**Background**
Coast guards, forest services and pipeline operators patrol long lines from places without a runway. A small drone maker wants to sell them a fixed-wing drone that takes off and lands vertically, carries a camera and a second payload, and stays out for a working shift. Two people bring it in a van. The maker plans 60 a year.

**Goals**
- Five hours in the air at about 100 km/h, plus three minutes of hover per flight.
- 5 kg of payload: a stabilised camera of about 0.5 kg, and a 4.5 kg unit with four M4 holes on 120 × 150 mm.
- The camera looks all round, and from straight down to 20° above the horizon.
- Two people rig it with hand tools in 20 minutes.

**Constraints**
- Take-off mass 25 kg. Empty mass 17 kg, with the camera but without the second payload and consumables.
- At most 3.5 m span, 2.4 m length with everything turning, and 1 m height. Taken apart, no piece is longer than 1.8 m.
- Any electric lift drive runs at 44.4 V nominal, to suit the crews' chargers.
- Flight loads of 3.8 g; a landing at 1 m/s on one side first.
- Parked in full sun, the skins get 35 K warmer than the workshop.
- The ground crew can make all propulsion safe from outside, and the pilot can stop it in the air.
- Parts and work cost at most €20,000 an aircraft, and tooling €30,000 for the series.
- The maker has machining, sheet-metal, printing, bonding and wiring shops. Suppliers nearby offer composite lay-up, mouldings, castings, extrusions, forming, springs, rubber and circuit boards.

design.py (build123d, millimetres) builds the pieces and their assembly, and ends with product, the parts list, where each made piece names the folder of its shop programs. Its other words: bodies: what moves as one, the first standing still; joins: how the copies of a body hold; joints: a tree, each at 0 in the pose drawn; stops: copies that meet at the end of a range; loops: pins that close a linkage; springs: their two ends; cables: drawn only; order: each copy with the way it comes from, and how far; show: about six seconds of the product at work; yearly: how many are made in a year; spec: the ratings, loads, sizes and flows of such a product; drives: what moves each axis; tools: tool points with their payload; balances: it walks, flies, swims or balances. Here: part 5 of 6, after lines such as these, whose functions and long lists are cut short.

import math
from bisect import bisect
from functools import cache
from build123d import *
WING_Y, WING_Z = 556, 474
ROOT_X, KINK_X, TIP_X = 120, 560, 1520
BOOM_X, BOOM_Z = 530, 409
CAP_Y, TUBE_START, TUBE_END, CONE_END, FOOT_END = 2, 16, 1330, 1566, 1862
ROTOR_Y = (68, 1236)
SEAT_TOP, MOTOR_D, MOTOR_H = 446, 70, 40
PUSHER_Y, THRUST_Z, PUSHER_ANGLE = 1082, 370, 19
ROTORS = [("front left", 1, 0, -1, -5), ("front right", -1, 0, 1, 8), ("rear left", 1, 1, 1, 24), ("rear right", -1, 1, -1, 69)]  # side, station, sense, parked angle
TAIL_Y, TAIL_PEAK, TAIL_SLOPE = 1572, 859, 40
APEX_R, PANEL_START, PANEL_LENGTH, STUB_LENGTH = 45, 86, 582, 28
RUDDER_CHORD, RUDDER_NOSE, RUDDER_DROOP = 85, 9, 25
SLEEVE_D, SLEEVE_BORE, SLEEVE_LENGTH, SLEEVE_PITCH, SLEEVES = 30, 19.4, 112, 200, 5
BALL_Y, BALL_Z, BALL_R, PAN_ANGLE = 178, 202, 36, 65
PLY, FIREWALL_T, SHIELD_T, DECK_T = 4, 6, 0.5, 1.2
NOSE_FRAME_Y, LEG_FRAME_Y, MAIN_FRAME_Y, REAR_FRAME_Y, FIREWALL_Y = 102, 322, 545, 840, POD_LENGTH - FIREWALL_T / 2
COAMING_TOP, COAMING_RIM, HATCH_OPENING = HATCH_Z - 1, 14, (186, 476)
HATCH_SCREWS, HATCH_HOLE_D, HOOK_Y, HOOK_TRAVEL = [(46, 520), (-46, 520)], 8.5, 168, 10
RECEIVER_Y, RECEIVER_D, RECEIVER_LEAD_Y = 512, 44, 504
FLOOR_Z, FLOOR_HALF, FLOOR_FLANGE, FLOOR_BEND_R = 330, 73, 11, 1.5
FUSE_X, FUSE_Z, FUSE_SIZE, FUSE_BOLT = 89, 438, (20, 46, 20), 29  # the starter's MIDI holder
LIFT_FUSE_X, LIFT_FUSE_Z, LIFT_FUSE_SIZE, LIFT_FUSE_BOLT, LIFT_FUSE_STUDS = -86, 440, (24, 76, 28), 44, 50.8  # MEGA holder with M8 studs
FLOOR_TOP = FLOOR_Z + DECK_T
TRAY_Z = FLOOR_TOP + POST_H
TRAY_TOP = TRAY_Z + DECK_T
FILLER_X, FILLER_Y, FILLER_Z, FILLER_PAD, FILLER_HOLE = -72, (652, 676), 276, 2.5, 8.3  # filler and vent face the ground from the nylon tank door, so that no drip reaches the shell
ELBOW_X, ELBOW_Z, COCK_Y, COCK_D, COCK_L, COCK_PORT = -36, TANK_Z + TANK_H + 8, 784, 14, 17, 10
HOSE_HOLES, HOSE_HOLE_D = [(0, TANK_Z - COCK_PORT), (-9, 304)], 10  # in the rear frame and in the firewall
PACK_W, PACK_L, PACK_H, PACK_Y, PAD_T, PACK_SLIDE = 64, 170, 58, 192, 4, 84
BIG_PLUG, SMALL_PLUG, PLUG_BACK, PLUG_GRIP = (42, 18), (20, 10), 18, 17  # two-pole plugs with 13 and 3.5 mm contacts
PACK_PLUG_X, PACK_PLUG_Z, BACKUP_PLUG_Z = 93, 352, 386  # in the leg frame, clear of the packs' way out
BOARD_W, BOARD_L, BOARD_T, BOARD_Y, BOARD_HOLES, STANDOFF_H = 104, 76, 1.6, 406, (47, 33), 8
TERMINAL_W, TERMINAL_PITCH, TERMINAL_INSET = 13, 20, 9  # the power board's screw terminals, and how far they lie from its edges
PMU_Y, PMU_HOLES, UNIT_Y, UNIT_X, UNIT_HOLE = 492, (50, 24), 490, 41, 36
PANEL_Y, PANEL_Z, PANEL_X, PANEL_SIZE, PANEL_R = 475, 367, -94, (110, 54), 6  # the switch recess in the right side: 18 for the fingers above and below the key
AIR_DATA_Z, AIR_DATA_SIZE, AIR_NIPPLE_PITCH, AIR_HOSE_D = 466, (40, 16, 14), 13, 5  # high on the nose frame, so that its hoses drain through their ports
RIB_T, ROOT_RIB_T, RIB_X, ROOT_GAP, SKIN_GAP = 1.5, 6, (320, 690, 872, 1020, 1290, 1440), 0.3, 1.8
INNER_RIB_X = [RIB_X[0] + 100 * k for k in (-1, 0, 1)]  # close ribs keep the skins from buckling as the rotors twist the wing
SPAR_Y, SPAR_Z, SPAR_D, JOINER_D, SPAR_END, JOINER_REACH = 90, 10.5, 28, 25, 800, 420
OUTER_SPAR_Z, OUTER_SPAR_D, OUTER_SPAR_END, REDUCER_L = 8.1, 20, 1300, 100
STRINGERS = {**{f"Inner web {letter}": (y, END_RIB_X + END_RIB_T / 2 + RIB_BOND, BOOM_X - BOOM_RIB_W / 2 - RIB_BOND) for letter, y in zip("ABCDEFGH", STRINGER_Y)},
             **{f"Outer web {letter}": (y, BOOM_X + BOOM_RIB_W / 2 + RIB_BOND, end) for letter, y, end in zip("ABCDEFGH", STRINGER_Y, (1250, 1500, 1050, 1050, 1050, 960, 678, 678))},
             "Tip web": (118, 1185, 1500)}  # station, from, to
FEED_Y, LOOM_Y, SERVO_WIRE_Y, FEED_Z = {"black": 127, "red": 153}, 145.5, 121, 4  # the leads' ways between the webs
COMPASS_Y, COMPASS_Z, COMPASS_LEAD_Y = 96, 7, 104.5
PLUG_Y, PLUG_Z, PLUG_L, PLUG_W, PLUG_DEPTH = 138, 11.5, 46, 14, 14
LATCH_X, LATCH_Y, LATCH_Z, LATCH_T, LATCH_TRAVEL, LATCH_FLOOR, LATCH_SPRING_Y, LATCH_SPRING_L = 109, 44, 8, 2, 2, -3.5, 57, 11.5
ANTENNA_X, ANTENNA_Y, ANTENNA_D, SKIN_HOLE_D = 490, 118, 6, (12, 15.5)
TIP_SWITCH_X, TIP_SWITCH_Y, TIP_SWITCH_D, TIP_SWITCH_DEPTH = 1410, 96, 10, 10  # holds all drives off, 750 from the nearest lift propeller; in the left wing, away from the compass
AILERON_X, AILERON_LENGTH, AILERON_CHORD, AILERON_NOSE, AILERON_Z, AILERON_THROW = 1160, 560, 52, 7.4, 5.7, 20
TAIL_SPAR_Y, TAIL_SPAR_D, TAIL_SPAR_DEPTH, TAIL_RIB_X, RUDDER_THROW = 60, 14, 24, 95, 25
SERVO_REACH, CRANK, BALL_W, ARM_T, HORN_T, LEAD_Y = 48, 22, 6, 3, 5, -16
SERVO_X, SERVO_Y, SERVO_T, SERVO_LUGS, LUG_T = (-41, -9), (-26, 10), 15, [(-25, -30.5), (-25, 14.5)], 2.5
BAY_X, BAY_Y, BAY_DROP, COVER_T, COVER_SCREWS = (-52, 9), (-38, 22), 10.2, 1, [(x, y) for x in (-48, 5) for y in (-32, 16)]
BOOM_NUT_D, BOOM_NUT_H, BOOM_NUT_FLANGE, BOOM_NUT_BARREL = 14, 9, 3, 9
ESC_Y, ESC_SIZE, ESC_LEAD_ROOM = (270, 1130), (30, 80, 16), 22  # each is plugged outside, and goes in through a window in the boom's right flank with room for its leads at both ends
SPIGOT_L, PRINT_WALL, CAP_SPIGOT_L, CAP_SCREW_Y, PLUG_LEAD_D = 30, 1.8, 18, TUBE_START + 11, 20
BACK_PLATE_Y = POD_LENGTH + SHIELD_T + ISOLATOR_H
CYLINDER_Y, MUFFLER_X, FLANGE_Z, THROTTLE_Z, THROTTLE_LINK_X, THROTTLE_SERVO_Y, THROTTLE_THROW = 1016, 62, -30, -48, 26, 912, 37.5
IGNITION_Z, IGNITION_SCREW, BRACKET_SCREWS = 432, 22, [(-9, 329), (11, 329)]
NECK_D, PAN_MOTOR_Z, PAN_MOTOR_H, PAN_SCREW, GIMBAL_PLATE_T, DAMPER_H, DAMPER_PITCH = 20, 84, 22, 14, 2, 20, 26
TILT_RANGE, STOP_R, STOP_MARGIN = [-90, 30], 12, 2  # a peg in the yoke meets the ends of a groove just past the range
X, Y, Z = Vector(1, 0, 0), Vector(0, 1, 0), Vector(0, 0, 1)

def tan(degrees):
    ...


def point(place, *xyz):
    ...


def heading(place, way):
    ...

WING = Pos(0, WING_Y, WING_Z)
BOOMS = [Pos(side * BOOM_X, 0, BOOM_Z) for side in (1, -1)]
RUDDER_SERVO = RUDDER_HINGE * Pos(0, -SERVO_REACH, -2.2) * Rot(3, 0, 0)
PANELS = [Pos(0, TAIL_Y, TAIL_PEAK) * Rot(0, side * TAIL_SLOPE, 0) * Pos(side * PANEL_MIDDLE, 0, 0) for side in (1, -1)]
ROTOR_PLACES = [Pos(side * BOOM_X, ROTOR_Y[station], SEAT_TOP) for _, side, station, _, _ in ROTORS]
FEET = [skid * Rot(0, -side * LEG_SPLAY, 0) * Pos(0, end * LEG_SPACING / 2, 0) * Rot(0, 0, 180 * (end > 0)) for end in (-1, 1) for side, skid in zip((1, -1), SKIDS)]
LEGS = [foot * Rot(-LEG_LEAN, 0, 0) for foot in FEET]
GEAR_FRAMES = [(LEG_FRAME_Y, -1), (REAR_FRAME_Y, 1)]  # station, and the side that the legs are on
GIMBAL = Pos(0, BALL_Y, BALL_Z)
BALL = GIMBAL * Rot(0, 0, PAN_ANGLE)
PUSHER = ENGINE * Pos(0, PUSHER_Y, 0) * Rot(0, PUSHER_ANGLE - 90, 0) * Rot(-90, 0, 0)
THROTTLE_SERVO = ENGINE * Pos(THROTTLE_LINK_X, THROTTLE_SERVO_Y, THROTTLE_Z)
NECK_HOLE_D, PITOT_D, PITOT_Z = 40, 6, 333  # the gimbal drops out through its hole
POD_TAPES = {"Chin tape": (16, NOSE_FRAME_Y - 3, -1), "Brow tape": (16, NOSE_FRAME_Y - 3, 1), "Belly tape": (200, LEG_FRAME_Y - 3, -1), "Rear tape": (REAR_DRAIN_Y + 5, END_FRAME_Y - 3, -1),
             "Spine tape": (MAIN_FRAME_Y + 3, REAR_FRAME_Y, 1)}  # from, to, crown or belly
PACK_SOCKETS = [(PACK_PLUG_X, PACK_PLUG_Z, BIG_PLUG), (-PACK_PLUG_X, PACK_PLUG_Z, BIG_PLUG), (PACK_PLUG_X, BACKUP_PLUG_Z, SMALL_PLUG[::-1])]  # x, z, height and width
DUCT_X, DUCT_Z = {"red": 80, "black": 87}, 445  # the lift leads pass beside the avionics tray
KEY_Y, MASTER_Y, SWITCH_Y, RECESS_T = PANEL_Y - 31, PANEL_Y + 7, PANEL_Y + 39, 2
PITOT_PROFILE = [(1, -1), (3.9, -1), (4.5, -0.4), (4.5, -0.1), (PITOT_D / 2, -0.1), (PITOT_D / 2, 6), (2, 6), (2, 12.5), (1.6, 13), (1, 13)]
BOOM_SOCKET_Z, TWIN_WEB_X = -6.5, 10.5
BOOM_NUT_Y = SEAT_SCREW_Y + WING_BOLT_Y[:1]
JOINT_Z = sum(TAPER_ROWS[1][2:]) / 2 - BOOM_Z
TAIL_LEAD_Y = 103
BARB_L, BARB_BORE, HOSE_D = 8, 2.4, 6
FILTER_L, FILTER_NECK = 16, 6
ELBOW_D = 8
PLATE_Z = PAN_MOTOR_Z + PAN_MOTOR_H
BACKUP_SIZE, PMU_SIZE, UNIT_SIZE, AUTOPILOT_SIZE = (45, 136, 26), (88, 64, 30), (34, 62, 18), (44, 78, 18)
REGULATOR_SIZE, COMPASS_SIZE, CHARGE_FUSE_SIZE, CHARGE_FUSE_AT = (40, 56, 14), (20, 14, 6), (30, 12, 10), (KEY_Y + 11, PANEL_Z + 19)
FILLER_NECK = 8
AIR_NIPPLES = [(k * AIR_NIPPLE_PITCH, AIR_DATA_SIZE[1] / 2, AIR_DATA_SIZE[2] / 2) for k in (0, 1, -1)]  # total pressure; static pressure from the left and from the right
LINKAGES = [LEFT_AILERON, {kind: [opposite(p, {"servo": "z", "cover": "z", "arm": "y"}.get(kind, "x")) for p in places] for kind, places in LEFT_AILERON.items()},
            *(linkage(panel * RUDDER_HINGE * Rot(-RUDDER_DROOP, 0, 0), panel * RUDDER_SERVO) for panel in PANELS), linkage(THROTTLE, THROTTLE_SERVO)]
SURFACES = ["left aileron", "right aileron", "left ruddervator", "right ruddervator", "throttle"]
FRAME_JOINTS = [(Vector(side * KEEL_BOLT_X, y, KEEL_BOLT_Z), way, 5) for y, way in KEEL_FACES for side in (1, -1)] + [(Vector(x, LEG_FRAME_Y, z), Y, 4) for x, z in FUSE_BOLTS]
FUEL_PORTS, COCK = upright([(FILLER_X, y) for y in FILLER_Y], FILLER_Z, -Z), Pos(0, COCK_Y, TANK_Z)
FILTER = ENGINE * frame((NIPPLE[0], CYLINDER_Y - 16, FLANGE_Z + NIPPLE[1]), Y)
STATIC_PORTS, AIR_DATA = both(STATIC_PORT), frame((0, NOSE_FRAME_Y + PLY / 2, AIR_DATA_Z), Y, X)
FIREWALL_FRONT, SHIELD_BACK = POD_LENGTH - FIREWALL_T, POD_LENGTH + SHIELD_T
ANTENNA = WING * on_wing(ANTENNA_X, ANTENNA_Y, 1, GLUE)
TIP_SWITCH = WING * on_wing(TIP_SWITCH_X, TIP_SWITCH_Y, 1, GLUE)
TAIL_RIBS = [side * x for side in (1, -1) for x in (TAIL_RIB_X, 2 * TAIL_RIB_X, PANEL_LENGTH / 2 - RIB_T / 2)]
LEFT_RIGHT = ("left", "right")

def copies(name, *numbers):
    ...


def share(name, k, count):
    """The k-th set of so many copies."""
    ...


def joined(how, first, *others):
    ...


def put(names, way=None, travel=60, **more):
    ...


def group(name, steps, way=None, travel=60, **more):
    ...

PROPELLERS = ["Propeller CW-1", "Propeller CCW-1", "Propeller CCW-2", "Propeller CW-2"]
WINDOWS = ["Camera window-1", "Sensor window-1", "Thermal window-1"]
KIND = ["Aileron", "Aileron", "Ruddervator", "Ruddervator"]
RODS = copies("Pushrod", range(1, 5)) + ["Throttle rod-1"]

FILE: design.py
THROWS = [[-AILERON_THROW, AILERON_THROW]] * 2 + [[RUDDER_DROOP - RUDDER_THROW, RUDDER_DROOP + RUDDER_THROW]] * 2 + [[-THROTTLE_THROW, THROTTLE_THROW]]
bodies = {"airframe": ["Pod left-1"],
          "fuel cock": ["Cock plug-1"],
          "pusher": ["Crankshaft-1", "Pusher propeller-1", "Pusher plate-1", *share("Pusher bolt", 0, 4)],
          "yoke": ["Pan rotor-1", "Slip ring rotor-1", "Yoke-1", "Tilt stator-1", "Tilt pivot-1", "Tilt stop-1", "Lead bush-1", "Idler inner ring-1", *copies("Yoke cap", 1, 2), *copies("Pan screw", 3, 4), *copies("Tilt screw", 1, 2)],
          "camera": ["Camera ball-1", "Ball lid-1", "Tilt rotor-1", "Idler outer ring-1", "Camera module-1", "Gimbal controller-1", *WINDOWS, *copies("Lid screw", 1, 2), *copies("Tilt screw", 3, 4)]}


def hinge(name, parent, place, axis, moves=None, **more):
    return {"name": name, "type": "hinge", "on": parent, "moves": moves or name, "at": list(place.position), "axis": list(heading(place, axis)), **more}


joints = [hinge("pusher", "airframe", PUSHER, Z), hinge("camera pan", "airframe", GIMBAL * Pos(0, 0, PLATE_Z - PAN_MOTOR_H / 2), Z, "yoke"), hinge("camera tilt", "yoke", BALL, -X, "camera", range=TILT_RANGE),
          hinge("fuel cock", "airframe", COCK * Pos(0, 0, -COCK_PORT), Z, range=[0, 90], holds_by=["Fuel cock-1", "Cock plug-1"])]
drives = [{"joint": "pusher", "by": ["Engine-1", "Crankshaft-1"], "rated": 3.2, "peak": 4, "speed": 48000},
          {"joint": "camera pan", "by": ["Pan stator-1", "Pan rotor-1"], "rated": 0.08, "peak": 0.14, "speed": 120},
          {"joint": "camera tilt", "by": ["Tilt stator-1", "Tilt rotor-1"], "rated": 0.03, "peak": 0.05, "speed": 120}]
loops, stops, springs = [], [{"joint": "fuel cock", "at": at, "between": ["Cock plug-1", "Fuel cock-1"]} for at in (0, 90)], []
for k, (name, *_) in enumerate(ROTORS):
    bodies[f"{name} rotor"] = [f"Lift rotor-{k + 1}", PROPELLERS[k], f"Propeller plate-{k + 1}", *share("Propeller screw", k, 4)]
    joints.append(hinge(f"{name} rotor", "airframe", ROTOR_PLACES[k] * Pos(0, 0, MOTOR_H / 2), Z))
    drives.append({"joint": f"{name} rotor", "by": [f"Lift stator-{k + 1}", f"Lift rotor-{k + 1}"], "rated": 2.4, "peak": 3.4, "speed": 36000})
for k, (name, at) in enumerate(zip(SURFACES, LINKAGES)):
    bodies[name] = [f"Link ball-{2 * k + 2}", *([f"{KIND[k]}{part}-{k % 2 + 1}" for part in ("", " horn")] + share(f"{KIND[k]} rib", k % 2, 3) + [f"Horn screw-{k + 1}", f"Horn nut-{k + 1}"]
                                               if k < 4 else ["Throttle-1", "Arm screw-6"])]
    bodies[f"{name} servo"] = [f"Servo arm-{k + 1}", f"Link ball-{2 * k + 1}", f"Arm screw-{k + 1}"]
    bodies[f"{name} rod"] = [RODS[k], *share("Ball link", k, 2), *share("Rod nut", k, 2)]
    axis = list(heading(at["surface"][0], X))
    joints += [{**hinge(name, "airframe", at["arm"][0] * Pos(SERVO_X[1] - 4, 0, 0), X, f"{name} servo", range=THROWS[k]), "axis": axis},
               hinge(f"{name} rod", f"{name} servo", at["link"][0], X), hinge(f"{name} hinge", "airframe", at["surface"][0] * Pos(-THROTTLE_LINK_X * (k == 4), 0, 0), X, name)]
    loops.append({"between": [f"{name} rod", name], "at": list(at["link"][1].position), "axis": axis})
    drives.append({"joint": name, "by": [f"Servo-{k + 1}", f"Servo arm-{k + 1}"], "rated": 0.7, "peak": 2, "speed": 400})
for k, (side, name) in enumerate(zip((1, -1), LEFT_RIGHT)):
    bodies[f"{name} latch"] = [f"Latch plate-{k + 1}"]
    joints.append({"name": f"{name} latch", "type": "slide", "on": "airframe", "moves": f"{name} latch", "at": list(point(WING, side * LATCH_X, LATCH_Y, LATCH_Z)), "axis": [0, 0, -1], "range": [0, LATCH_TRAVEL]})
    stops += [{"joint": f"{name} latch", "at": 0, "between": [f"Latch plate-{k + 1}", f"Latch pin-{k + 1}"]}, {"joint": f"{name} latch", "at": LATCH_TRAVEL, "between": [f"Latch plate-{k + 1}", f"Wing root {name}-1"]}]
    springs.append({"copy": f"Latch spring-{k + 1}", "from": ["airframe", list(point(WING, side * LATCH_X, LATCH_SPRING_Y, LATCH_FLOOR))],
                    "to": [f"{name} latch", list(point(WING, side * LATCH_X, LATCH_SPRING_Y, LATCH_FLOOR + LATCH_SPRING_L))]})

# ---- What holds together
# Screws into metal and plain nuts go on with medium threadlocker; the other nuts lock themselves.
# Bonds are epoxy on bare faces, and elastic polyurethane where unlike materials meet over a length; the paint is petrol-proof.
# No bare aluminium touches carbon: what bears on a boom is painted or anodised, and its nuts are stainless.
# A low-strength retaining compound keeps the idler's inner ring from creeping on the pivot, and lets the pivot be drawn for service
FRAMES, POD_SEAMS = ["Nose frame-1", "Leg frame-1", "Main frame-1", "Rear frame-1"], [f"{name}-1" for name in POD_TAPES]
PACK_PLUGS = {"Battery socket-1": "Battery plug-1", "Battery socket-2": "Battery plug-2", "Backup socket-1": "Backup plug-1"}
joins = [*joined("glue", "Pod left-1", "Pod right-1", FRAMES, "End frame-1", "Coaming-1", "Longeron-1", "Wing root left-1", "Pitot port-1", "Static port-1", POD_SEAMS),
         *joined("glue", "Pod right-1", FRAMES, "End frame-1", "Coaming-1", "Longeron-2", "Wing root right-1", "Switch recess-1", "Static port-2", POD_SEAMS),
         *joined("glue", "Floor-1", FRAMES[:3], "Battery pad-1"), *joined("glue", "Tank tray-1", "Tank door-1"), *joined("glue", "Firewall-1", "Heat shield-1"),
         *joined("press", "Firewall-1", copies("Small grommet", 1, 2), "Large grommet-1", "Hose grommet-2"), *joined("press", FRAMES[3], "Hose grommet-1"), *joined("glue", FRAMES[0], "Air data sensor-1"),
         *joined("glue", "Longeron-1", FRAMES, "End frame-1"), *joined("glue", "Longeron-2", FRAMES, "End frame-1", "Switch recess-1"),
         *joined("glue", "Coaming-1", FRAMES[1:3], "Satellite receiver-1"), *joined("glue", "Coaming-1", copies("Blind nut", 1, 2)),
         *joined("glue", "Door sill-1", FRAMES[1], copies("Blind nut", 3, 4)), *joined("glue", "Door sill-2", FRAMES[2], copies("Blind nut", 5, 6)), *joined("glue", "End frame-1", copies("Blind nut", range(7, 11))),
         *joined("glue", "Hatch frame-1", "Hatch-1", "Hatch seal-1", "Hatch hook-1", "Hatch boss left-1", "Hatch boss right-1"),
         *joined("glue", FRAMES[1], copies("Front saddle", 1, 2)), *joined("glue", "Front saddle-1", copies("Leg bracket", 1, 2)),
         *joined("glue", FRAMES[3], copies("Rear saddle", 1, 2)), *joined("glue", "Rear saddle-1", copies("Leg bracket", 3, 4)),
         *joined("glue", "Wing root left-1", "Wing root right-1"),
         *joined("press", "Floor-1", share("Standoff", 0, 4), share("Clinch nut", 0, 4), share("Payload nut", 0, 4)), *joined("press", "Avionics tray-1", share("Standoff", 1, 4), share("Clinch nut", 1, 4)),
         *joined("glue", "Autopilot pad-1", "Avionics tray-1", "Autopilot-1"), *joined("glue", "Upper skin left-1", "Stub antenna-1", "Tip switch-1"),
         *joined("glue", "Switch recess-1", "Arming socket-1", "Master socket-1", "Charge fuse-1"), *joined("press", "Arming socket-1", "Arming key-1"), *joined("press", "Master socket-1", "Master key-1"),
         *joined("glue", FRAMES[1], list(PACK_PLUGS)), *([plug, socket, "press"] for socket, plug in PACK_PLUGS.items()), *joined("glue", "Avionics tray-1", "Servo regulator-1"), *joined("glue", "Wing rib F-2", "Compass-1"),
         *joined("glue", "Pan stator-1", "Slip ring-1"), *joined("glue", "Yoke-1", "Slip ring rotor-1", "Tilt pivot-1", "Tilt stop-1", copies("Yoke cap", 1, 2)),
         *joined("glue", "Tilt pivot-1", "Idler inner ring-1"), *joined("glue", "Ball lid-1", "Idler outer ring-1"), *joined("glue", "Tilt pivot-1", "Lead bush-1"),
         *joined("glue", "Camera ball-1", "Camera module-1", WINDOWS), *joined("glue", "Camera module-1", "Gimbal controller-1")]
LEG_NAMES, SOCKET_NAMES = copies("Front leg", 1, 2) + copies("Rear leg", 1, 2), copies("Leg socket", 1, 2) + copies("Long leg socket", 1, 2)
for k in range(4):
    joins += joined("glue", f"Leg bracket-{k + 1}", SOCKET_NAMES[k]) + joined("glue", f"Skid tee-{k + 1}", LEG_NAMES[k]) + joined("clamp", f"Skid-{k % 2 + 1}", f"Tee cap-{k + 1}", f"Skid tee-{k + 1}")
    joins += joined("press", f"Motor seat-{k + 1}", f"Lead sleeve-{k + 1}") + joined("glue", f"Controller cover-{k + 1}", f"Speed controller-{k + 1}")
    joins += joined("glue", f"Tank lug-{k + 1}", FRAMES[2 + k // 2], f"Blind nut-{k + 11}")
for k, side in enumerate(LEFT_RIGHT):
    n = k + 1
    fast_ribs, rib_names = [f"Root rib-{n}", f"Boom rib-{n}"], [f"Wing rib {letter}-{n}" for letter in "BCDEF"]
    inside = [f"Boom rib-{n}", f"End rib-{n}", *copies("Wing rib A", n, n + 2, n + 4), *rib_names, f"Rear spar-{n}", f"Wing bay {side}-1", f"Wing tape {side}-1", *(f"{name}-{n}" for name in STRINGERS),
              f"Inner hinge {side}-1", f"Outer hinge {side}-1"]
    tail_ribs = share("Tail rib", k, len(TAIL_RIBS))
    panel = [*tail_ribs, f"Tail web-{n}", f"Tail bay-{n}", f"Tail tape-{n}"]
    joins += [*joined("press", f"Skid-{n}", share("Skid sleeve", k, SLEEVES)), *joined("glue", f"Skid-{n}", share("Skid plug", k, 2)),
              *joined("glue", f"Wing root {side}-1", "Wing joiner-1", "Incidence pin-1", f"Wing socket-{n}", f"Latch keeper-{n}"),
              *joined("tie", f"Tank strap-{n}", "Fuel tank-1", "Tank tray-1"), *joined("tie", f"Battery strap-{n}", "Floor-1", copies("Lift battery", 1, 2), "Backup battery-1"),
              *joined("glue", f"Lower skin {side}-1", inside, f"Upper skin {side}-1"), *joined("glue", f"Upper skin {side}-1", inside),
              *joined("glue", f"Main spar-{n}", fast_ribs, f"Spar reducer-{n}"), *joined("glue", f"Outer spar-{n}", f"Spar reducer-{n}"), *joined("glue", f"Pin sleeve-{n}", fast_ribs),
              *joined("glue", f"Rear spar-{n}", rib_names, inside[-2:], f"Aileron hanger-{n}"), *joined("glue", f"Root rib-{n}", f"Wing plug-{n}"),
              *joined("glue", f"Boom rib-{n}", f"Front hard point-{n}", f"Rear hard point-{n}", f"Wing plug-{n + 2}"),
              *joined("press", f"Boom cap-{n}", f"Cap insert-{n}"), *joined("press", f"Boom-{n}", f"Boom grommet-{n}"),
              *joined("glue", f"Boom-{n}", f"Boom cone-{n}", f"Pylon-{n}", f"Bolt guide-{n}", share("Boom nut", k, 5)), *joined("crimp", f"Boom-{n}", share("Controller nut", k, 4)),
              *joined("glue", f"Pylon-{n}", f"Wing socket-{n + 2}", share("Pylon spacer", k, 2)), *joined("glue", f"Boom cone-{n}", f"Tail socket-{n}"),
              *joined("glue", f"Tail skin inner-{n}", panel, f"Tail skin outer-{n}"), *joined("glue", f"Tail skin outer-{n}", panel),
              *joined("glue", f"Tail web-{n}", tail_ribs, f"Ruddervator hanger-{n}"), *joined("glue", "Tail apex-1", f"Tail spar-{n}", tail_ribs[5 - 3 * k]),
              *joined("glue", f"Tail foot {side}-1", tail_ribs[2 + 3 * k], f"Tail plug-{n}"), *joined("press", f"Tail foot {side}-1", f"Tail insert-{n}")]
    for kind in ("Aileron", "Ruddervator"):
        joins += joined("glue", f"{kind}-{n}", share(f"{kind} rib", k, 3), f"{kind} horn-{n}")


# ---- Order of assembly
def frame_bolts(numbers):
    way = FRAME_JOINTS[numbers[0] - 1][1]
    nuts = [put(f"Frame nut-{n}", path=[list(way * 8), [math.copysign(90, FRAME_JOINTS[n - 1][0].X), 0, 0]]) for n in numbers] if len(numbers) == 2 else [put(copies("Frame nut", *numbers), way, 8)]
    return [put(copies("Frame washer", *numbers), -way, 10), put(copies("Frame bolt", *numbers), -way, 20), *nuts]


def gear_steps(end):
    name, way = ("Front saddle", "Rear saddle")[end], GEAR_FRAMES[end][1] * Y
    return [put(f"{name}-1", way, 10), put(f"{name}-2", -way, 10), put(share("Leg bracket", end, 2), way, 10), put(share("Saddle bolt", end, 8), -way, 16)]


def fit_servo(k):
    at = LINKAGES[k]
    down = heading(at["lug screw"][0], Z)
    steps = [put([f"Servo-{k + 1}", f"Servo arm-{k + 1}"], down, 40), put(share("Servo screw", k, 2), down, 20)]
    return steps + ([put(f"Servo cover-{k + 1}", down, 30), put(share("Cover screw", k, 4), down, 12)] if k < 4 else [])


def fit_rod(k, way=None, travel=12):
    at = LINKAGES[k]
    out = heading(at["arm screw"][0], Z)
    ends = [put(names, -heading(at["link"][e], Y), 14) for e in (0, 1) for names in (f"Rod nut-{2 * k + e + 1}", [f"Ball link-{2 * k + e + 1}", f"Link ball-{2 * k + e + 1}"])]
    steps = [*group(f"{SURFACES[k]} pushrod", [put(RODS[k]), *ends], way or out, travel), put(f"Arm screw-{k + 1}", out, 14)]
    return steps + ([put(f"Horn screw-{k + 1}", out, 16), put(f"Horn nut-{k + 1}", -out, 6)] if k < 4 else [])


def surface_steps(k):
    kind, n, at = KIND[k], k % 2 + 1, LINKAGES[k]["surface"][0]
    middle, ahead, behind = share(f"{kind} rib", k % 2, 3)
    return [put(f"{kind}-{n}"), put(middle, heading(at, X), 300), put(ahead, heading(at, X), 12), put(behind, -heading(at, X), 12), put(f"{kind} horn-{n}", -heading(at, Z), 20)]

def wing_steps(k):
    n, side, out = k + 1, LEFT_RIGHT[k], (X, -X)[k]
    along = heading(LINKAGES[k]["surface"][0], out)
    boom_rib = [put(f"Boom rib-{n}"), put([f"Front hard point-{n}", f"Rear hard point-{n}"], Z, 35), put(f"Wing plug-{n + 2}", -Z, 25)]
    root = [put(f"Root rib-{n}"), put(f"Latch pin-{n}", -out, 20), put(f"Latch washer-{n}", out, 12), put(f"Latch nut-{n}", out, 12), put(f"Wing plug-{n}", -out, 20)]
    skeleton = [put(f"Main spar-{n}"), *(put(f"Wing rib A-{n + 2 * j}", -out, INNER_RIB_X[j] - ROOT_X + 10) for j in (2, 1, 0)), put(f"End rib-{n}", -out, 30),
                *group(f"{side} root rib", root, -out, 30), *group(f"{side} boom rib", boom_rib, out, SPAR_END - BOOM_X + 30), put(f"Pin sleeve-{n}", -out, 440),
                put(f"Wing rib B-{n}", out, SPAR_END - RIB_X[1] + 10), put(f"Spar reducer-{n}", out, 110), put(f"Outer spar-{n}", out, 110), *(put(f"Wing rib {letter}-{n}", out, OUTER_SPAR_END + 10 - x) for letter, x in zip("CDE", RIB_X[2:])),
                put(f"Rear spar-{n}", Y, 20), put(f"Wing rib F-{n}", -Y, 20), put([f"Inner hinge {side}-1", f"Outer hinge {side}-1", f"Aileron hanger-{n}"], Y, 20), put([f"{name}-{n}" for name in STRINGERS], Z, 40), *([put("Compass-1", X, 10)] if k else [])]
    return [put(f"Lower skin {side}-1"), put(f"Wing tape {side}-1", Z, 20), *group(f"{side} wing skeleton", skeleton, Z, 50), put(f"Wing bay {side}-1", -heading(LINKAGES[k]["lug screw"][0], Z), 40), put(f"Upper skin {side}-1", Z, 50),
            *group(f"{side} aileron", surface_steps(k), heading(LINKAGES[k]["surface"][0], Y), 80), put(f"Aileron hinge-{n}", along, 700), put(f"Hinge screw-{n}", -Z, 20),
            put(f"Wing tip {side}-1", out, 30), put(share("Tip screw", k, 2), -Z, 12),
            *fit_servo(k), *fit_rod(k), *([put(["Stub antenna-1", "Tip switch-1"], Z, 15)] if k == 0 else [])]


def boom_steps(k):
    n, side = k + 1, LEFT_RIGHT[k]
    pylon = [put(f"Pylon-{n}"), put([f"Wing socket-{n + 2}", *share("Pylon spacer", k, 2)], Z, 35)]
    nuts = [put(name, path=[[0, 0, -BOOM_NUT_H - 1], [0, min(TUBE_START - BOOM_NUT_D - y, TUBE_END + BOOM_NUT_D - y, key=abs), 0]]) for name, y in zip(share("Boom nut", k, 5), BOOM_NUT_Y)]
    steps = [put(f"Boom-{n}"), *nuts, put(share("Controller nut", k, 4), -X, 10), put(f"Bolt guide-{n}", -Z, 65), put(f"Boom grommet-{n}", Z, 10),
             *group(f"{side} boom cone", [put(f"Boom cone-{n}"), put(f"Tail socket-{n}", Y, 50)], Y, 40), *group(f"{side} pylon", pylon, Z, 30),
             *(step for m in (n, n + 2) for step in group(f"controller {m}", [put(f"Controller cover-{m}"), put(f"Speed controller-{m}", X, 10)], -X, 35)), put(share("Controller screw", k, 4), -X, 12),
             *group(f"{side} boom cap", [put(f"Boom cap-{n}"), put(f"Cap insert-{n}", -Z, 12)], -Y, 25), put(f"Cap screw-{n}", -Z, 15)]
    for m in (k, k + 2):
        lift = [put(f"Motor seat-{m + 1}"), put(f"Lead sleeve-{m + 1}", Z, 12), put([f"Lift stator-{m + 1}", f"Lift rotor-{m + 1}"], Z, 20), put(share("Motor screw", m, 4), -Z, 20)]
        steps += [*group(f"{ROTORS[m][0]} lift unit", lift, Z, 30), put(share("Seat screw", m, 2), Z, 25)]
    return steps


def tail_steps(k):
    n, side, at = k + 1, LEFT_RIGHT[k], PANELS[k]
    along, up = heading(at, X), heading(at, Z)
    down, reach = along * (1, -1)[k], PANEL_LENGTH / 2 + TAIL_SPAR_DEPTH + 10
    ribs = [put(name, along * math.copysign(1, x), reach - abs(x)) for name, x in zip(share("Tail rib", k, len(TAIL_RIBS)), TAIL_RIBS)]
    skeleton = [put(f"Tail spar-{n}"), *ribs, put(f"Tail web-{n}", Y, 20), put(f"Ruddervator hanger-{n}", Y, 20)]
    panel = [put(f"Tail skin inner-{n}"), put(f"Tail tape-{n}", up, 20), *group(f"{side} tail skeleton", skeleton, up, 30), put(f"Tail bay-{n}", heading(at * RUDDER_SERVO, Z), 35), put(f"Tail skin outer-{n}", up, 30)]
    foot = [put(f"Tail foot {side}-1"), put(f"Tail insert-{n}", -Z, 12), put(f"Tail plug-{n}", -Y, 15)]
    return [*group(f"{side} tail panel", panel, down, 45), *group(f"{side} tail foot", foot, down, 45), *group(f"{side} ruddervator", surface_steps(k + 2), Y, 40),
            put(f"Ruddervator hinge-{n}", down, 660), put(f"Hinge screw-{n + 2}", up, 20), *fit_servo(k + 2), *fit_rod(k + 2)]


def gimbal_steps():
    side, look = heading(BALL, X), heading(BALL, -Y)
    lid = [put("Ball lid-1"), put(["Idler inner ring-1", "Idler outer ring-1"], side, 10)]
    ball = [put("Camera ball-1"), put(WINDOWS, look, 10), put(["Tilt stator-1", "Tilt rotor-1"], side, 15), put(copies("Tilt screw", 3, 4), -side, 45),
            *group("camera module", [put("Camera module-1"), put("Gimbal controller-1", -look, 10)], path=[list(look * -7), list(side * -45)]), *group("ball lid", lid, -side, 15), put(copies("Lid screw", 1, 2), -side, 12)]
    return [put(["Pan stator-1", "Pan rotor-1"]), put("Yoke-1", -Z, 20), put(copies("Pan screw", 3, 4), -Z, 12),
            put(["Slip ring-1", "Slip ring rotor-1"], Z, 35), *group("camera ball", ball, -Z, 80), put(copies("Tilt screw", 1, 2), side, 12), put(["Tilt pivot-1", "Tilt stop-1"], -side, 15), put("Lead bush-1", -side, 15), put("Yoke cap-1", side, 10), put("Yoke cap-2", -side, 10)]


def power_unit_steps():
    engine = [put(["Engine-1", "Crankshaft-1"]), put(["Carburettor-1", "Throttle-1"], -Z, 20), put(copies("Flange screw", 5, 6), -Z, 45), put("Fuel filter-1", -Y, 15)]
    return [put("Firewall-1"), put("Heat shield-1", Y, 10), put([*share("Isolator", 0, 4), *copies("Small grommet", 1, 2), "Large grommet-1", "Hose grommet-2"], Y, 10),
            put(share("Firewall washer", 0, 4), -Y, 10), put(share("Firewall screw", 0, 4), -Y, 20),
            put("Ignition unit-1", -Y, 10), put(copies("Ignition screw", 1, 2), Y, 20), put("Throttle bracket-1", -Y, 10), put(copies("Bracket screw", 1, 2), Y, 20), *fit_servo(4), *fit_rod(4, Y, 50),
            *group("engine", engine, Y, 90), put(share("Engine screw", 0, 4), Y, 14), put("Arm screw-6", X, 14), put(copies("Muffler", 1, 2), -Z, 30), put(share("Flange screw", 0, 4), -Z, 45)]


def skid_steps(k):
    sleeves, plugs = share("Skid sleeve", k, SLEEVES), share("Skid plug", k, 2)
    return [put(f"Skid-{k + 1}"), put(sleeves[2], -Y, 530), put(sleeves[1], -Y, 330), put(sleeves[0], -Y, 130), put(sleeves[3], Y, 330), put(sleeves[4], Y, 130), put(plugs[0], -Y, 20), put(plugs[1], Y, 20)]


order = [
    put("Floor-1"), put(share("Standoff", 0, 4), -Z, 15), put(share("Clinch nut", 0, 4), -Z, 10), put(share("Payload nut", 0, 4), Z, 10), put(share("Damper", 0, 4), -Z, 10), put(share("Damper screw", 0, 4), Z, 12),
    put(share("Tray post", 0, 4), Z, 10), put(share("Post screw", 0, 4), -Z, 12), put("Battery pad-1", Z, 10),
    put(["Power management unit-1", "Power board-1"], Z, 90), put(share("Unit washer", 0, 4), Z, 80), put(share("Unit screw", 0, 4) + share("Board screw", 0, 4), Z, 80),
    *group("leg frame", [put("Leg frame-1"), *gear_steps(0), put(["Lift fuse-1", "Starter fuse-1"], Y, 20), *frame_bolts([5, 6, 7, 8]),
                         put(list(PACK_PLUGS), -Y, 25)], -Z, 180),
    put("Main frame-1", Y, 20), *group("nose frame", [put("Nose frame-1"), put("Air data sensor-1", Y, 20)], -Y, 40),
    *(step for k in (0, 1) for step in group(f"door sill {k + 1}", [put(f"Door sill-{k + 1}"), put(share("Blind nut", k + 1, 2), Z, 10)], (Y, -Y)[k], 20)),
    put("Longeron-1", X, 30), put("Longeron-2", -X, 30), *group("rear frame", [put("Rear frame-1"), *gear_steps(1), put("Hose grommet-1", Y, 10)], -Y, 200),
    put(copies("Tank lug", 1, 2), Y, 10), put(copies("Tank lug", 3, 4), -Y, 10), put(copies("Blind nut", range(11, 15)), Z, 10),
    *group("centre section", [put("Wing root left-1"), put("Wing root right-1", -X, 20), put("Wing socket-1", X, 20), put("Wing socket-2", -X, 20), put(["Wing joiner-1", "Incidence pin-1"], X, 560)], Z, 120),
    *frame_bolts([1, 2]), *frame_bolts([3, 4]),
    *group("end frame", [put("End frame-1"), put(copies("Blind nut", range(7, 11)), -Y, 10)], Y, 20),
    *group("avionics", [put("Avionics tray-1"), put(share("Standoff", 1, 4), -Z, 15), put(share("Clinch nut", 1, 4), -Z, 10), put(["Avionics board-1", "Radio modem-1", "Charger-1", "Autopilot pad-1"], Z, 15),
                        put("Autopilot-1", Z, 15), put("Servo regulator-1", -Z, 15), put(share("Unit washer", 1, 4), Z, 12), put(share("Board screw", 1, 4) + share("Unit screw", 1, 4), Z, 12)], Z, 160),
    put(share("Post screw", 1, 4), Z, 160),
    *group("coaming", [put("Coaming-1"), put(copies("Blind nut", 1, 2), -Z, 10)], Z, 60),
    put("Gimbal plate-1", -Z, 20), put(share("Damper screw", 1, 4), -Z, 12),
    *group("switch recess", [put("Switch recess-1"), put(["Stop switch-1", "Charge fuse-1"], X, 25), put(["Switch nut-1", "Arming socket-1", "Master socket-1"], -X, 40)], -X, 50),
    *group("left shell", [put("Pod left-1"), put(POD_SEAMS, -X, 20)], X, 430), put("Pod right-1", -X, 430), put("Pitot port-1", -Y, 20),
    *(put(f"Static port-{k + 1}", heading(port, -Z), 20) for k, port in enumerate(STATIC_PORTS)),
    *group("tank", [put("Tank tray-1"), put("Fuel tank-1", Z, 20), put(["Fuel cock-1", "Cock plug-1"], -Z, 20), put(copies("Tank strap", 1, 2), in_place="tied"),
                    *group("tank door", [put("Tank door-1"), put(["Filler-1", "Tank vent-1"], -Z, 30), put(copies("Filler nut", 1, 2), Z, 20)], -Z, 50)], -Z, 200), put(share("Tank screw", 0, 4), -Z, 25),
    *group("gimbal", gimbal_steps(), -Z, 80), put(copies("Pan screw", 1, 2), Z, 220),
    put(copies("Latch spring", 1, 2), Z, 35), put(copies("Latch plate", 1, 2), Z, 35), put("Latch keeper-1", X, 20), put("Latch keeper-2", -X, 20),
    *(step for k in range(4) for step in (
        put(SOCKET_NAMES[k], heading(LEGS[k], -Z), 100),
        *group(f"leg {k + 1}", [put(LEG_NAMES[k]), put(f"Skid tee-{k + 1}", heading(LEGS[k], -Z), 40)], heading(LEGS[k], -Z), 65),
        put(f"Leg bolt-{k + 1}", heading(LEGS[k], -Y), 35), put(f"Leg nut-{k + 1}", heading(LEGS[k], Y), 12))),
    *(step for k, side in enumerate(LEFT_RIGHT) for step in (*group(f"{side} skid", skid_steps(k), heading(FEET[k], -Z), 30),
                                                               put(copies("Tee cap", k + 1, k + 3), heading(FEET[k], -Z), 20), put(share("Skid screw", k, 4) + share("Skid screw", k + 2, 4), heading(FEET[k], -Z), 20))),
    *group("power unit", power_unit_steps(), Y, 80), put(share("Firewall bolt", 0, 4), Y, 16),
    put("Satellite receiver-1", Z, 60),
    put("Lift battery-1", path=[[0, 0, 1], [0, PACK_SLIDE, 0], [-PACK_W / 2, 0, 0], [0, 0, 240]]), put("Lift battery-2", path=[[0, 0, 1], [0, PACK_SLIDE, 0], [0, 0, 60], [PACK_W / 2, 0, 0], [0, 0, 180]]),
    put("Backup battery-1", path=[[0, 0, 1], [0, PACK_SLIDE, 0], [0, 0, 180]]), put(copies("Battery strap", 1, 2), in_place="tied"),
    *(put(plug, path=[[0, -15, 0], [0, 0, lift], [-x, 0, 0], [0, 0, 230]]) for plug, (x, _, _), lift in zip(PACK_PLUGS.values(), PACK_SOCKETS, (11, 11, 2))),
    *(step for k, side in enumerate(LEFT_RIGHT) for step in group(f"{side} wing", wing_steps(k), (X, -X)[k], 320, aside={f"Latch plate-{k + 1}": [0, 0, 0.3 - LATCH_TRAVEL]})),
    *(step for k, side in enumerate(LEFT_RIGHT) for step in (*group(f"{side} boom", boom_steps(k), -Z, 60), put(f"Front boom bolt-{k + 1}", Z, 80), put(f"Rear boom bolt-{k + 1}", -Z, 110))),
    *group("tail", [put("Tail apex-1"), *tail_steps(0), *tail_steps(1)], Y, 50), put(copies("Tail screw", 1, 2), -Z, 15),
    *group("hatch", [put("Hatch frame-1"), put(["Hatch boss left-1", "Hatch boss right-1"], Z, 10), put("Hatch-1", Z, 70), put(["Hatch hook-1", "Hatch seal-1"], -Z, 15)], path=[[0, -HOOK_TRAVEL, 0], [0, 0, 70]]),
    put(copies("Hatch screw", 1, 2), Z, 60), put("Payload door-1", -Z, 30), put(share("Door screw", 0, 4), -Z, 25),
    put(PROPELLERS, Z, 20), put(share("Propeller plate", 0, 4), Z, 10), put(share("Propeller screw", 0, 16), Z, 25),
    put("Pusher propeller-1", Y, 30), put("Pusher plate-1", Y, 15), put(share("Pusher bolt", 0, 4), Y, 35), put(["Master key-1", "Arming key-1"], -X, 40),
]


# ---- Cables
def lead(d, colour, *points, body="airframe", last=None):
    """A cable along straight runs through these points, with bends of 3.2 diameters."""
    points = [Vector(p) for p in points]
    ways = [(b - a).normalized() for a, b in zip(points, points[1:])]
    through = [(points[0], ways[0])]
    for corner, before, after in zip(points[1:], ways, ways[1:]):
        cut_back = 3.2 * d * tan(before.get_angle(after) / 2) if before.get_angle(after) > 50 else 1.6 * d
        through += [(corner - before * cut_back, before), (corner + after * cut_back, after)]
    through.append((points[-1], ways[-1]))
    through = [each for k, each in enumerate(through) if k == 0 or (each[0] - through[k - 1][0]).length > 0.2]
    return {"d": d, "finish": f"{colour} rubber", "through": [[last if last and k == len(through) - 1 else body, list(p), list(way)] for k, (p, way) in enumerate(through)]}


def three_cores(*points):
    """Three thin wires side by side: a servo's return, supply and signal, or a gimbal motor's phases."""
    return [lead(1.1, colour, *(Vector(p) + Vector(1, 1, 1) * 0.75 * k for p in points)) for k, colour in ((-1, "black"), (0, "red"), (1, "orange"))]


PLUG_AT, TERMINAL_EDGE = point(WING, 0, PLUG_Y, PLUG_Z), TERMINAL_INSET - TERMINAL_W / 2
FUSE_BACK, FUSE_POLES = LEG_FRAME_Y + PLY / 2 + FUSE_SIZE[2], (FUSE_Z - 15, FUSE_Z + 15)
LIFT_FUSE_POLES = [(LIFT_FUSE_X, LEG_FRAME_Y + PLY / 2 + LIFT_FUSE_SIZE[2], LIFT_FUSE_Z + side * LIFT_FUSE_STUDS / 2) for side in (-1, 1)]
TRUNK_D, POLE = 8, BIG_PLUG[0] / 4  # 6 AWG from the packs to the power board; a big plug's poles from its middle
POWER_Z, SIGNAL_Z = FLOOR_Z + STANDOFF_H + BOARD_T + 6.5, TRAY_Z + STANDOFF_H + BOARD_T + 2
BOARD_FRONT, BOARD_BACK, PMU_Z, UNIT_Z = BOARD_Y - BOARD_L / 2, BOARD_Y + BOARD_L / 2, FLOOR_TOP + 18, TRAY_TOP + 10
PLUG_FRONT, SOCKET_BACK, PACK_POLES, PACK_LEAD_Y = LEG_FRAME_Y - PLY / 2 - PLUG_GRIP, LEG_FRAME_Y - PLY / 2 + PLUG_BACK, (PACK_PLUG_Z - POLE, PACK_PLUG_Z + POLE), 258
KEY_BACK, CROSSING_Y, LANE_X, CHARGER_SIDE = PANEL_X + PLUG_BACK, BOARD_FRONT + 12, 72, -UNIT_X - UNIT_SIZE[0] / 2  # no fixed lead lies between the lanes ahead of the tray
CHARGE_FUSE_FACE, AUTOPILOT_TOP = PANEL_X + RECESS_T + CHARGE_FUSE_SIZE[2], TRAY_TOP + PAD_T + AUTOPILOT_SIZE[2]


def air_hose(k, *start):
    """Rises all the way from its port, through the nose frame's upper window, to a nipple of the air data sensor."""
    end = point(AIR_DATA, Vector(AIR_NIPPLES[k]) + Y * BARB_L)
    return lead(AIR_HOSE_D, "white", *start, (end.X, NOSE_FRAME_Y - 22, end.Z - 28), end - Z * 22, end)


def side_cables(k):
    s, boom = (1, -1)[k], BOOMS[k]
    wing = lambda x, y, z: point(WING, s * x, y, z)
    at = lambda x, y, z: point(boom, x, y, z)
    in_wing = lambda y: (wing(ROOT_X + ROOT_GAP + PLUG_DEPTH, y, PLUG_Z), wing(435, y, PLUG_Z), wing(490, y, FEED_Z), wing(BOOM_X - PLUG_W / 2, y, FEED_Z))
    socket_z, plug_y = WING_Z + BOOM_SOCKET_Z - PLUG_DEPTH - BOOM_Z, PLUG_AT.Y
    esc_ends = [ESC_Y[0] + ESC_SIZE[1] / 2, ESC_Y[1] - ESC_SIZE[1] / 2]
    runs = []
    for colour, pole in (("red", 1), ("black", -1)):
        x, y, duct, terminal, pack_z = s * (18 - 4 * pole), WING_Y + FEED_Y[colour], s * DUCT_X[colour], BOARD_Y + TERMINAL_PITCH / 2 * pole, PACK_POLES[pole > 0]
        runs += [lead(TRUNK_D, colour, (s * (PACK_W + 0.5), PACK_LEAD_Y, pack_z + 5), (s * PACK_PLUG_X, PACK_LEAD_Y, pack_z + 5), (s * PACK_PLUG_X, PLUG_FRONT, pack_z)),
                 lead(6, colour, (s * (BOARD_W / 2 - TERMINAL_EDGE), terminal, POWER_Z), (duct, terminal, POWER_Z), (duct, terminal, DUCT_Z), (duct, 572 - 3 * pole, DUCT_Z),
                      (x, 642 - 2 * pole, DUCT_Z), (x, y, DUCT_Z), (x, y, PLUG_AT.Z), (s * (ROOT_X - PLUG_DEPTH), y, PLUG_AT.Z)),
                 lead(6, colour, *in_wing(FEED_Y[colour]))]
        runs += [lead(4.5, colour, at(2.6 * pole, plug_y + 4.5 * way, socket_z), at(2.6 * pole, plug_y + 4.5 * way, 5 * pole), at(12.5 * pole, plug_y + 42 * way, 5 * pole), at(12.5 * pole, plug_y + 70 * way, 5 * pole),
                      at(5 * pole - 7, end - 40 * way, 0), at(5 * pole - 7, end, 0)) for way, end in zip((-1, 1), esc_ends)]
    for way, end, esc, motor in zip((-1, 1), esc_ends, ESC_Y, ROTOR_Y):
        runs += [lead(2, "white", at(6.1, plug_y + 1.2 * way, socket_z), at(6.1, plug_y + 1.2 * way, -11), at(11, plug_y + 42 * way, -11), at(11, plug_y + 70 * way, -11), at(4.5, end - 30 * way, -3), at(4.5, end, -3)),
                 lead(7, "black", at(0, esc + way * ESC_SIZE[1] / 2, 0), at(0, motor, 0), at(0, motor, SEAT_TOP - BOOM_Z))]
    servo, tail_servo, panel = LINKAGES[k]["servo"][0], LINKAGES[k + 2]["servo"][0], PANELS[k]
    tail_end, loom_y, static = SERVO_X[1 - k], WING_Y + LOOM_Y, STATIC_PORTS[k]
    return runs + [
        lead(4, "grey", (s * 6, BOARD_BACK - 5, SIGNAL_Z), (s * 6, BOARD_BACK - 5, DUCT_Z + 3), (s * 6, loom_y, DUCT_Z + 3), (s * 6, loom_y, PLUG_AT.Z), (s * (ROOT_X - PLUG_DEPTH), loom_y, PLUG_AT.Z)),
        lead(3, "grey", *in_wing(LOOM_Y)),
        *three_cores(wing(ROOT_X + ROOT_GAP + PLUG_DEPTH, SERVO_WIRE_Y, 15), wing(BOOM_X + 30, SERVO_WIRE_Y, 15), wing(RIB_X[2], SERVO_WIRE_Y + 5, 9), wing(RIB_X[3] + 20, SERVO_WIRE_Y + 7, 8),
                     point(servo, BAY_X[0] - 20, LEAD_Y, 0), point(servo, SERVO_X[0], LEAD_Y, 0)),
        *three_cores(at(-6, plug_y, socket_z), at(-6, plug_y, 13), at(-12, plug_y + 42, 13), at(-12, plug_y + 70, 13), at(8, plug_y + 200, 13), at(8, ROTOR_Y[1] + 60, 13),
                     at(0, CONE_END - 100, JOINT_Z + 4), at(0, CONE_END - SPIGOT_L - 10.25, JOINT_Z + 4)),
        *three_cores(at(0, CONE_END - SPIGOT_L + 7.75, JOINT_Z + 4), at(0, TAIL_Y + 10, JOINT_Z), at(-2 * s, TAIL_Y + 30, JOINT_Z - 9), at(-2 * s, TAIL_Y + TAIL_LEAD_Y - 22, JOINT_Z - 9),
                     point(panel, s * (PANEL_LENGTH / 2 + 22), TAIL_LEAD_Y, -4), point(panel, s * PANEL_LENGTH / 2, TAIL_LEAD_Y, 0), point(panel, s * (TAIL_RIB_X + 20), TAIL_LEAD_Y, 0),
                     point(tail_servo, tail_end + s * 40, LEAD_Y, 0), point(tail_servo, tail_end, LEAD_Y, 0)),
        lead(5, "black", (s * 8, FIREWALL_FRONT, IGNITION_Z), (s * 8, 965, IGNITION_Z), (s * 104, 965, THRUST_Z), (s * 104, CYLINDER_Y - 20, THRUST_Z)),
        lead(HOSE_D, "yellow", point(FUEL_PORTS[k], 0, 0, -FILLER_NECK - BARB_L), (FILLER_X, FILLER_Y[k], ELBOW_Z), (ELBOW_X - ELBOW_D / 2 - BARB_L, FILLER_Y[k], ELBOW_Z)),
        air_hose(k + 1, *(point(static, 0, 0, PITOT_PROFILE[-1][1] + run) for run in (0, 17))),
        lead(3, "white", (s * (PACK_W + 0.5), PACK_LEAD_Y, PACK_PLUG_Z + 5), (s * PACK_PLUG_X, PACK_LEAD_Y, PACK_PLUG_Z + 5), (s * PACK_PLUG_X, PLUG_FRONT, PACK_PLUG_Z))]


# Rails
# Lift, 44 V, up to 112 A in hover, 226 A at full thrust, and 240 A at the four controllers' limits: two plugged 250 A packs in series > 6 AWG > 300 A fuse > arming key > power board > 8 AWG through each
#   root plug and boom plug (120 A at most) > 12 AWG > controllers > motors. Key and pack plugs bear 300 A for good. The controllers' limits bar an overload, so only a short circuit opens the fuse.
# Generator, three phases, 500 W: > power management unit.
# Backup, 22 V, 40 A for seconds: plugged pack > 50 A fuse > master key > management unit and its starter driver. Its voltage goes to the autopilot through a divider on the avionics board.
# Charge, 24 V 7 A, only while the generator turns: management unit > charger > 10 A fuse > the battery's side of the arming key, 50 V 3 A. The charger is off until the autopilot enables it,
#   and it balances and watches each cell and both thermistors through the pack plugs' signal pins.
# Avionics, 15 V 7 A: management unit > avionics board > 2 A fuse for the radio alone; 1 A fuse for the gimbal and its 2 A slip ring.
# Servos, 8.4 V 12 A for a peak of 9.9: management unit's backed-up 24 V > servo regulator, backed through a diode by the unit's own 8 V 5 A > avionics board > 5 A fuse for each wing (two servos, 1.8 A each
#   at stall; encoders inside; the compass), 3 A for the throttle servo, 0.5 A for the air data sensor, 2 A and the stop switch for the ignition (0.8 A).
# Autopilot, 5 V: the 15 V rail or the servo rail, through diodes > two 1.5 A regulators, through diodes > autopilot > satellite receiver.
# Signals: autopilot > avionics board > grey looms > the four controllers and the servos; start line > stop switch > management unit. Back come current and voltage from the power board, by CAN the heading
#   from the compass in the right wing tip and airspeed and height from the nose, and the engine's speed from the ignition unit, which has the Hall pickup. Video: camera > slip ring > avionics board > radio, on two Ethernet pairs.
# Hold: the tip switch, when freed, closes two lines to ground, which return by the servos' and the controllers' pins of the left root plug. While both are open, a gate on the avionics board
#   blocks the four controllers' signals, the ignition's run pulses and the start line.
# Stop: the arming key cuts all four rotors from packs and charger; the switch cuts ignition and start line and leaves the controls alive; the master key then cuts all else. No drive has a brake.
#   In the air: autopilot > ignition line > the ignition unit's kill input. The unit sparks only while it has its supply and the autopilot's run pulses.
# Fuel: filler > tank, which breathes through the vent; tank > cock > one unbroken hose through the rear bay > filter > carburettor, which has its own pump.
# Air: nose port and both flank ports > 3 x 5 hoses > air data sensor.
# Each lead or hose to the firewall, the tank, the gimbal, a servo or a controller has a locking plug or a spring clip and a service loop (100 at each end of a controller), which are left out
cables = [
    *side_cables(0), *side_cables(1),
    # Lift packs: the return, the link between them, and plus through fuse and key
    lead(TRUNK_D, "black", (PACK_PLUG_X, SOCKET_BACK, PACK_POLES[0]), (PACK_PLUG_X, CROSSING_Y, POWER_Z + 1), ((TERMINAL_PITCH + TERMINAL_W) / 2, CROSSING_Y, POWER_Z)),
    lead(TRUNK_D, "black", (PACK_PLUG_X, SOCKET_BACK, PACK_POLES[1]), (PACK_PLUG_X, CROSSING_Y, PACK_POLES[1]), (-19, CROSSING_Y, PACK_POLES[1]), (-52, CROSSING_Y, POWER_Z + 1), (-PACK_PLUG_X, CROSSING_Y, POWER_Z + 1),
         (-PACK_PLUG_X, SOCKET_BACK, PACK_POLES[0])),
    lead(TRUNK_D, "red", (-PACK_PLUG_X, SOCKET_BACK, PACK_POLES[1]), (-PACK_PLUG_X, CROSSING_Y, PACK_POLES[1]), (-PACK_PLUG_X, CROSSING_Y, LIFT_FUSE_POLES[1][2]), LIFT_FUSE_POLES[1]),
    lead(TRUNK_D, "red", LIFT_FUSE_POLES[0], (-82, 366, LIFT_FUSE_POLES[0][2]), (-75, 390, 389), (-51, 413, 385), (-49, KEY_Y + POLE, PANEL_Z), (KEY_BACK, KEY_Y + POLE, PANEL_Z)),
    lead(TRUNK_D, "red", (KEY_BACK, KEY_Y - POLE, PANEL_Z), (-22, KEY_Y - POLE, 362), (-TERMINAL_PITCH / 2, 397, POWER_Z + 1), (-TERMINAL_PITCH / 2, BOARD_FRONT + TERMINAL_EDGE + TERMINAL_W, POWER_Z)),
    # Backup pack: through fuse and master key
    lead(5, "red", (BACKUP_SIZE[0] / 2, PACK_LEAD_Y - 3, 406), (FUSE_X - 2, PACK_LEAD_Y - 3, 402), (PACK_PLUG_X - 1, 290, BACKUP_PLUG_Z), (PACK_PLUG_X, PLUG_FRONT, BACKUP_PLUG_Z)),
    lead(5, "red", (PACK_PLUG_X, SOCKET_BACK, BACKUP_PLUG_Z), (FUSE_X, 366, BACKUP_PLUG_Z), (FUSE_X, 366, FUSE_POLES[1]), (FUSE_X, FUSE_BACK, FUSE_POLES[1])),
    lead(5, "red", (83, FUSE_BACK, FUSE_POLES[0]), (82, 354, FUSE_POLES[0]), (75, 382, 393), (50, 404, 382), (-30, MASTER_Y - 5, 378), (-58, MASTER_Y - 5, PANEL_Z), (KEY_BACK, MASTER_Y - 5, PANEL_Z)),
    lead(5, "red", (KEY_BACK, MASTER_Y + 5, PANEL_Z), (-66, MASTER_Y + 5, PANEL_Z), (-54, MASTER_Y + 5, 355), (-PMU_SIZE[0] / 2, MASTER_Y + 5, 355)),
    # Charger: the taps and thermistors of both packs, its enable line, its supply, its fused plus and its return
    lead(3, "white", (PACK_PLUG_X, SOCKET_BACK, PACK_PLUG_Z), (PACK_PLUG_X, 346, PACK_PLUG_Z), (103, 362, PACK_PLUG_Z), (103, 430, 360), (92, 447, 392), (88, 447, 424), (60, 447, 418), (-UNIT_X + 10, 447, 414),
         (-UNIT_X + 10, UNIT_Y - UNIT_SIZE[1] / 2, 414)),
    lead(3, "white", (-PACK_PLUG_X, SOCKET_BACK, PACK_PLUG_Z), (-PACK_PLUG_X, 346, PACK_PLUG_Z), (-103, 362, PACK_PLUG_Z), (-103, 404, 360), (-93, 407, 392), (-93, 407, 414), (-93, 447, 414), (-UNIT_X - 10, 447, 414),
         (-UNIT_X - 10, UNIT_Y - UNIT_SIZE[1] / 2, 414)),
    lead(2, "grey", (-24, BOARD_BACK - 5, SIGNAL_Z), (-24, BOARD_BACK - 5, 432), (-30, UNIT_Y - 22, 432), (-30, UNIT_Y - 22, TRAY_TOP + UNIT_SIZE[2])),
    lead(4, "red", (-PMU_SIZE[0] / 2, PMU_Y + 9, PMU_Z), (-LANE_X, PMU_Y + 9, PMU_Z), (-LANE_X, PMU_Y + 9, UNIT_Z), (CHARGER_SIDE, PMU_Y + 9, UNIT_Z)),
    lead(2, "red", (CHARGER_SIDE, KEY_Y + 21, UNIT_Z), (-LANE_X, KEY_Y + 21, UNIT_Z), (-LANE_X, KEY_Y + 21, CHARGE_FUSE_AT[1]), (CHARGE_FUSE_FACE, KEY_Y + 21, CHARGE_FUSE_AT[1])),
    lead(2, "red", (CHARGE_FUSE_FACE, KEY_Y, CHARGE_FUSE_AT[1]), (-68, KEY_Y, CHARGE_FUSE_AT[1]), (-68, KEY_Y + POLE, PANEL_Z + 6), (KEY_BACK, KEY_Y + POLE, PANEL_Z + 6)),
    lead(2, "black", (CHARGER_SIDE, KEY_Y + 26, UNIT_Z), (-LANE_X, KEY_Y + 26, UNIT_Z), (-LANE_X, KEY_Y + 26, 394), (-43, 440, 394), (-43, BOARD_Y - TERMINAL_PITCH / 2, 394), (-43, BOARD_Y - TERMINAL_PITCH / 2, POWER_Z + 1)),
    # To the avionics board: the management unit with its start line, the servo regulator, the sense lines and the stop switch
    lead(4, "red", (PMU_SIZE[0] / 2, PMU_Y, PMU_Z), (LANE_X, PMU_Y, PMU_Z), (LANE_X, PMU_Y, 435), (LANE_X, 450, 435), (45, BOARD_Y + 14, 435), (45, BOARD_Y + 14, SIGNAL_Z)),
    lead(3, "red", (10, PMU_Y + 10, FLOOR_TOP + PMU_SIZE[2]), (10, PMU_Y + 10, TRAY_Z - REGULATOR_SIZE[2])),
    lead(4, "red", (REGULATOR_SIZE[0] / 2, 470, 391), (LANE_X, 470, 391), (LANE_X, 470, 427), (LANE_X, 415, 427), (45, BOARD_Y - 14, 427), (45, BOARD_Y - 14, SIGNAL_Z)),
    lead(2.5, "grey", (25, BOARD_BACK - 6, POWER_Z - 2), (25, BOARD_BACK - 6, 372), (LANE_X, 428, 372), (LANE_X, 428, 418), (LANE_X, 395, 418), (50, BOARD_FRONT + 6, 427), (25, BOARD_FRONT + 6, 427), (25, BOARD_FRONT + 6, SIGNAL_Z)),
    lead(2.5, "red", (KEY_BACK, SWITCH_Y, PANEL_Z), (-68, SWITCH_Y + 4, PANEL_Z), (-LANE_X, SWITCH_Y + 4, 395), (-LANE_X, SWITCH_Y + 4, 428), (-LANE_X, BOARD_Y + 18, 428), (-46, BOARD_Y + 18, 428), (-46, BOARD_Y + 18, SIGNAL_Z)),
    # Autopilot, radio, receiver, antenna and compass
    lead(3, "grey", (-16, BOARD_Y + 6, SIGNAL_Z), (-16, BOARD_Y + 6, 436), (-16, UNIT_Y - 30, 438), (-16, UNIT_Y - 30, AUTOPILOT_TOP)),
    lead(3, "grey", (34, BOARD_BACK - 5, SIGNAL_Z), (34, BOARD_BACK - 5, 434), (34, UNIT_Y - 22, 434), (34, UNIT_Y - 22, TRAY_TOP + UNIT_SIZE[2])),
    lead(2.5, "black", (0, RECEIVER_LEAD_Y, COAMING_TOP), (0, RECEIVER_LEAD_Y, AUTOPILOT_TOP + 10)),
    lead(2, "black", (UNIT_X, UNIT_Y + 10, TRAY_TOP + UNIT_SIZE[2]), (UNIT_X, UNIT_Y + 10, 460), (20, 530, 460), (20, PLUG_AT.Y - 18, 460), (20, PLUG_AT.Y - 18, PLUG_AT.Z + 4), (ROOT_X - PLUG_DEPTH, PLUG_AT.Y - 18, PLUG_AT.Z + 4)),

    lead(2, "black", point(WING, ROOT_X + ROOT_GAP + PLUG_DEPTH, PLUG_Y - 18, 10), point(WING, ANTENNA_X, ANTENNA_Y, 10), point(ANTENNA, 0, 0, -5)),
    lead(2, "grey", *(point(WING, *p) for p in ((ROOT_X + ROOT_GAP + PLUG_DEPTH, PLUG_Y - 21, 13.5), (ANTENNA_X + 4, ANTENNA_Y - 3.5, 14), (ANTENNA_X + 20, SERVO_WIRE_Y - 3, 15), (BOOM_X + 30, SERVO_WIRE_Y - 3, 15),
                                                (RIB_X[3] + 30, SERVO_WIRE_Y - 3, COMPASS_Z), (RIB_X[3] + 70, COMPASS_LEAD_Y - 1, COMPASS_Z), (RIB_X[4] - 90, COMPASS_LEAD_Y - 1, COMPASS_Z),
                                                (RIB_X[4] - 20, COMPASS_LEAD_Y + 1, COMPASS_Z), (RIB_X[4] + 30, COMPASS_LEAD_Y + 1, COMPASS_Z), (TIP_SWITCH_X, TIP_SWITCH_Y, 1))),
         point(TIP_SWITCH, 0, 0, -TIP_SWITCH_DEPTH)),
    lead(2, "grey", *(point(WING, -x, y, z) for x, y, z in ((ROOT_X + ROOT_GAP + PLUG_DEPTH, PLUG_Y - 19, 10), (480, SERVO_WIRE_Y - 3, 15), (BOOM_X + 30, SERVO_WIRE_Y - 3, 15), (RIB_X[3] + 30, SERVO_WIRE_Y - 3, COMPASS_Z),
                                                           (RIB_X[3] + 70, COMPASS_LEAD_Y - 1, COMPASS_Z), (RIB_X[4] - 90, COMPASS_LEAD_Y - 1, COMPASS_Z), (RIB_X[4] - 20, COMPASS_LEAD_Y + 1, COMPASS_Z),
                                                           (RIB_X[4] + 30, COMPASS_LEAD_Y + 1, COMPASS_Z), (RIB_X[5] - 30, COMPASS_Y, COMPASS_Z), (RIB_X[5] - RIB_T / 2 - COMPASS_SIZE[2], COMPASS_Y, COMPASS_Z)))),
    # Engine: generator, ignition, throttle servo, pickup and fuel
    lead(7, "black", (-1.5, BACK_PLATE_Y, THRUST_Z), (-1.5, 885, THRUST_Z), (0, 885, 444), (0, 790, 444), (0, 740, 439), (0, MAIN_FRAME_Y + 14, 439), (0, MAIN_FRAME_Y + 14, PMU_Z), (0, PMU_Y + PMU_SIZE[1] / 2, PMU_Z)),
    lead(2.5, "red", (-36, BOARD_BACK - 5, SIGNAL_Z), (-36, BOARD_BACK - 5, 453), (-14, 510, 453), (0, 535, 453), (0, 850, 453), (-10, 875, 453), (-10, 897, IGNITION_Z), (-10, FIREWALL_FRONT - 24, IGNITION_Z)),
    *three_cores((20, BOARD_BACK - 5, SIGNAL_Z), (20, BOARD_BACK - 5, 457), (12, 510, 457), (0, 535, 457), (0, 846, 457), (14, 866, 454), (30, 894, 400), (30, THROTTLE_SERVO_Y + LEAD_Y, THRUST_Z + THROTTLE_Z),
                 point(THROTTLE_SERVO, SERVO_X[1], LEAD_Y, 0)),
    lead(2, "grey", (3.8, BACK_PLATE_Y, THRUST_Z), (3.8, 920, THRUST_Z), (3.8, 920, IGNITION_Z - 12)),
    lead(HOSE_D, "yellow", point(COCK, 0, COCK_D / 2 - 0.5 + BARB_L, -COCK_PORT), *((x, y, z) for (x, z), y in zip(HOSE_HOLES, (REAR_FRAME_Y + 20, FIREWALL_FRONT - 24))),
         (HOSE_HOLES[1][0], SHIELD_BACK + 9, HOSE_HOLES[1][1]), *(point(FILTER, 0, 0, -FILTER_L - BARB_L - run) for run in (9.6, 0))),
    # Air data: the pitot hose, and the sensor's lead beside the packs
    air_hose(0, *((0, PITOT_PROFILE[-1][1] + run, PITOT_Z) for run in (0, 17))),
    lead(2.5, "grey", (6, BOARD_FRONT + 6, SIGNAL_Z), (6, BOARD_FRONT + 6, 442), (LANE_X - 1, BOARD_FRONT + 6, 442), (LANE_X - 1, 240, 442), (40, 140, AIR_DATA_Z - 4),
         *(point(AIR_DATA, AIR_DATA_SIZE[0] / 2 + run, 0, AIR_DATA_SIZE[2] / 2) for run in (10, 0))),
    # Gimbal: under the floor, and up beside the packs
    *three_cores((-10, BOARD_FRONT + 6, SIGNAL_Z), (-10, BOARD_FRONT + 6, 432), (-LANE_X, BOARD_FRONT + 6, 432), (-LANE_X, 352, 432), (-LANE_X, 352, 388), (-LANE_X, 300, 388), (-77, 276, 380), (-77, 276, 318),
                 (-45, BALL_Y, BALL_Z + PLATE_Z + 4), (-10, BALL_Y, BALL_Z + PLATE_Z + 4)),
    *three_cores(*(point(GIMBAL, *p) for p in ((10, 0, PLATE_Z + 3.6), (24, 0, PLATE_Z + 3.6), (24, 0, PLATE_Z - 5), (18, 0, PLATE_Z - 5)))),
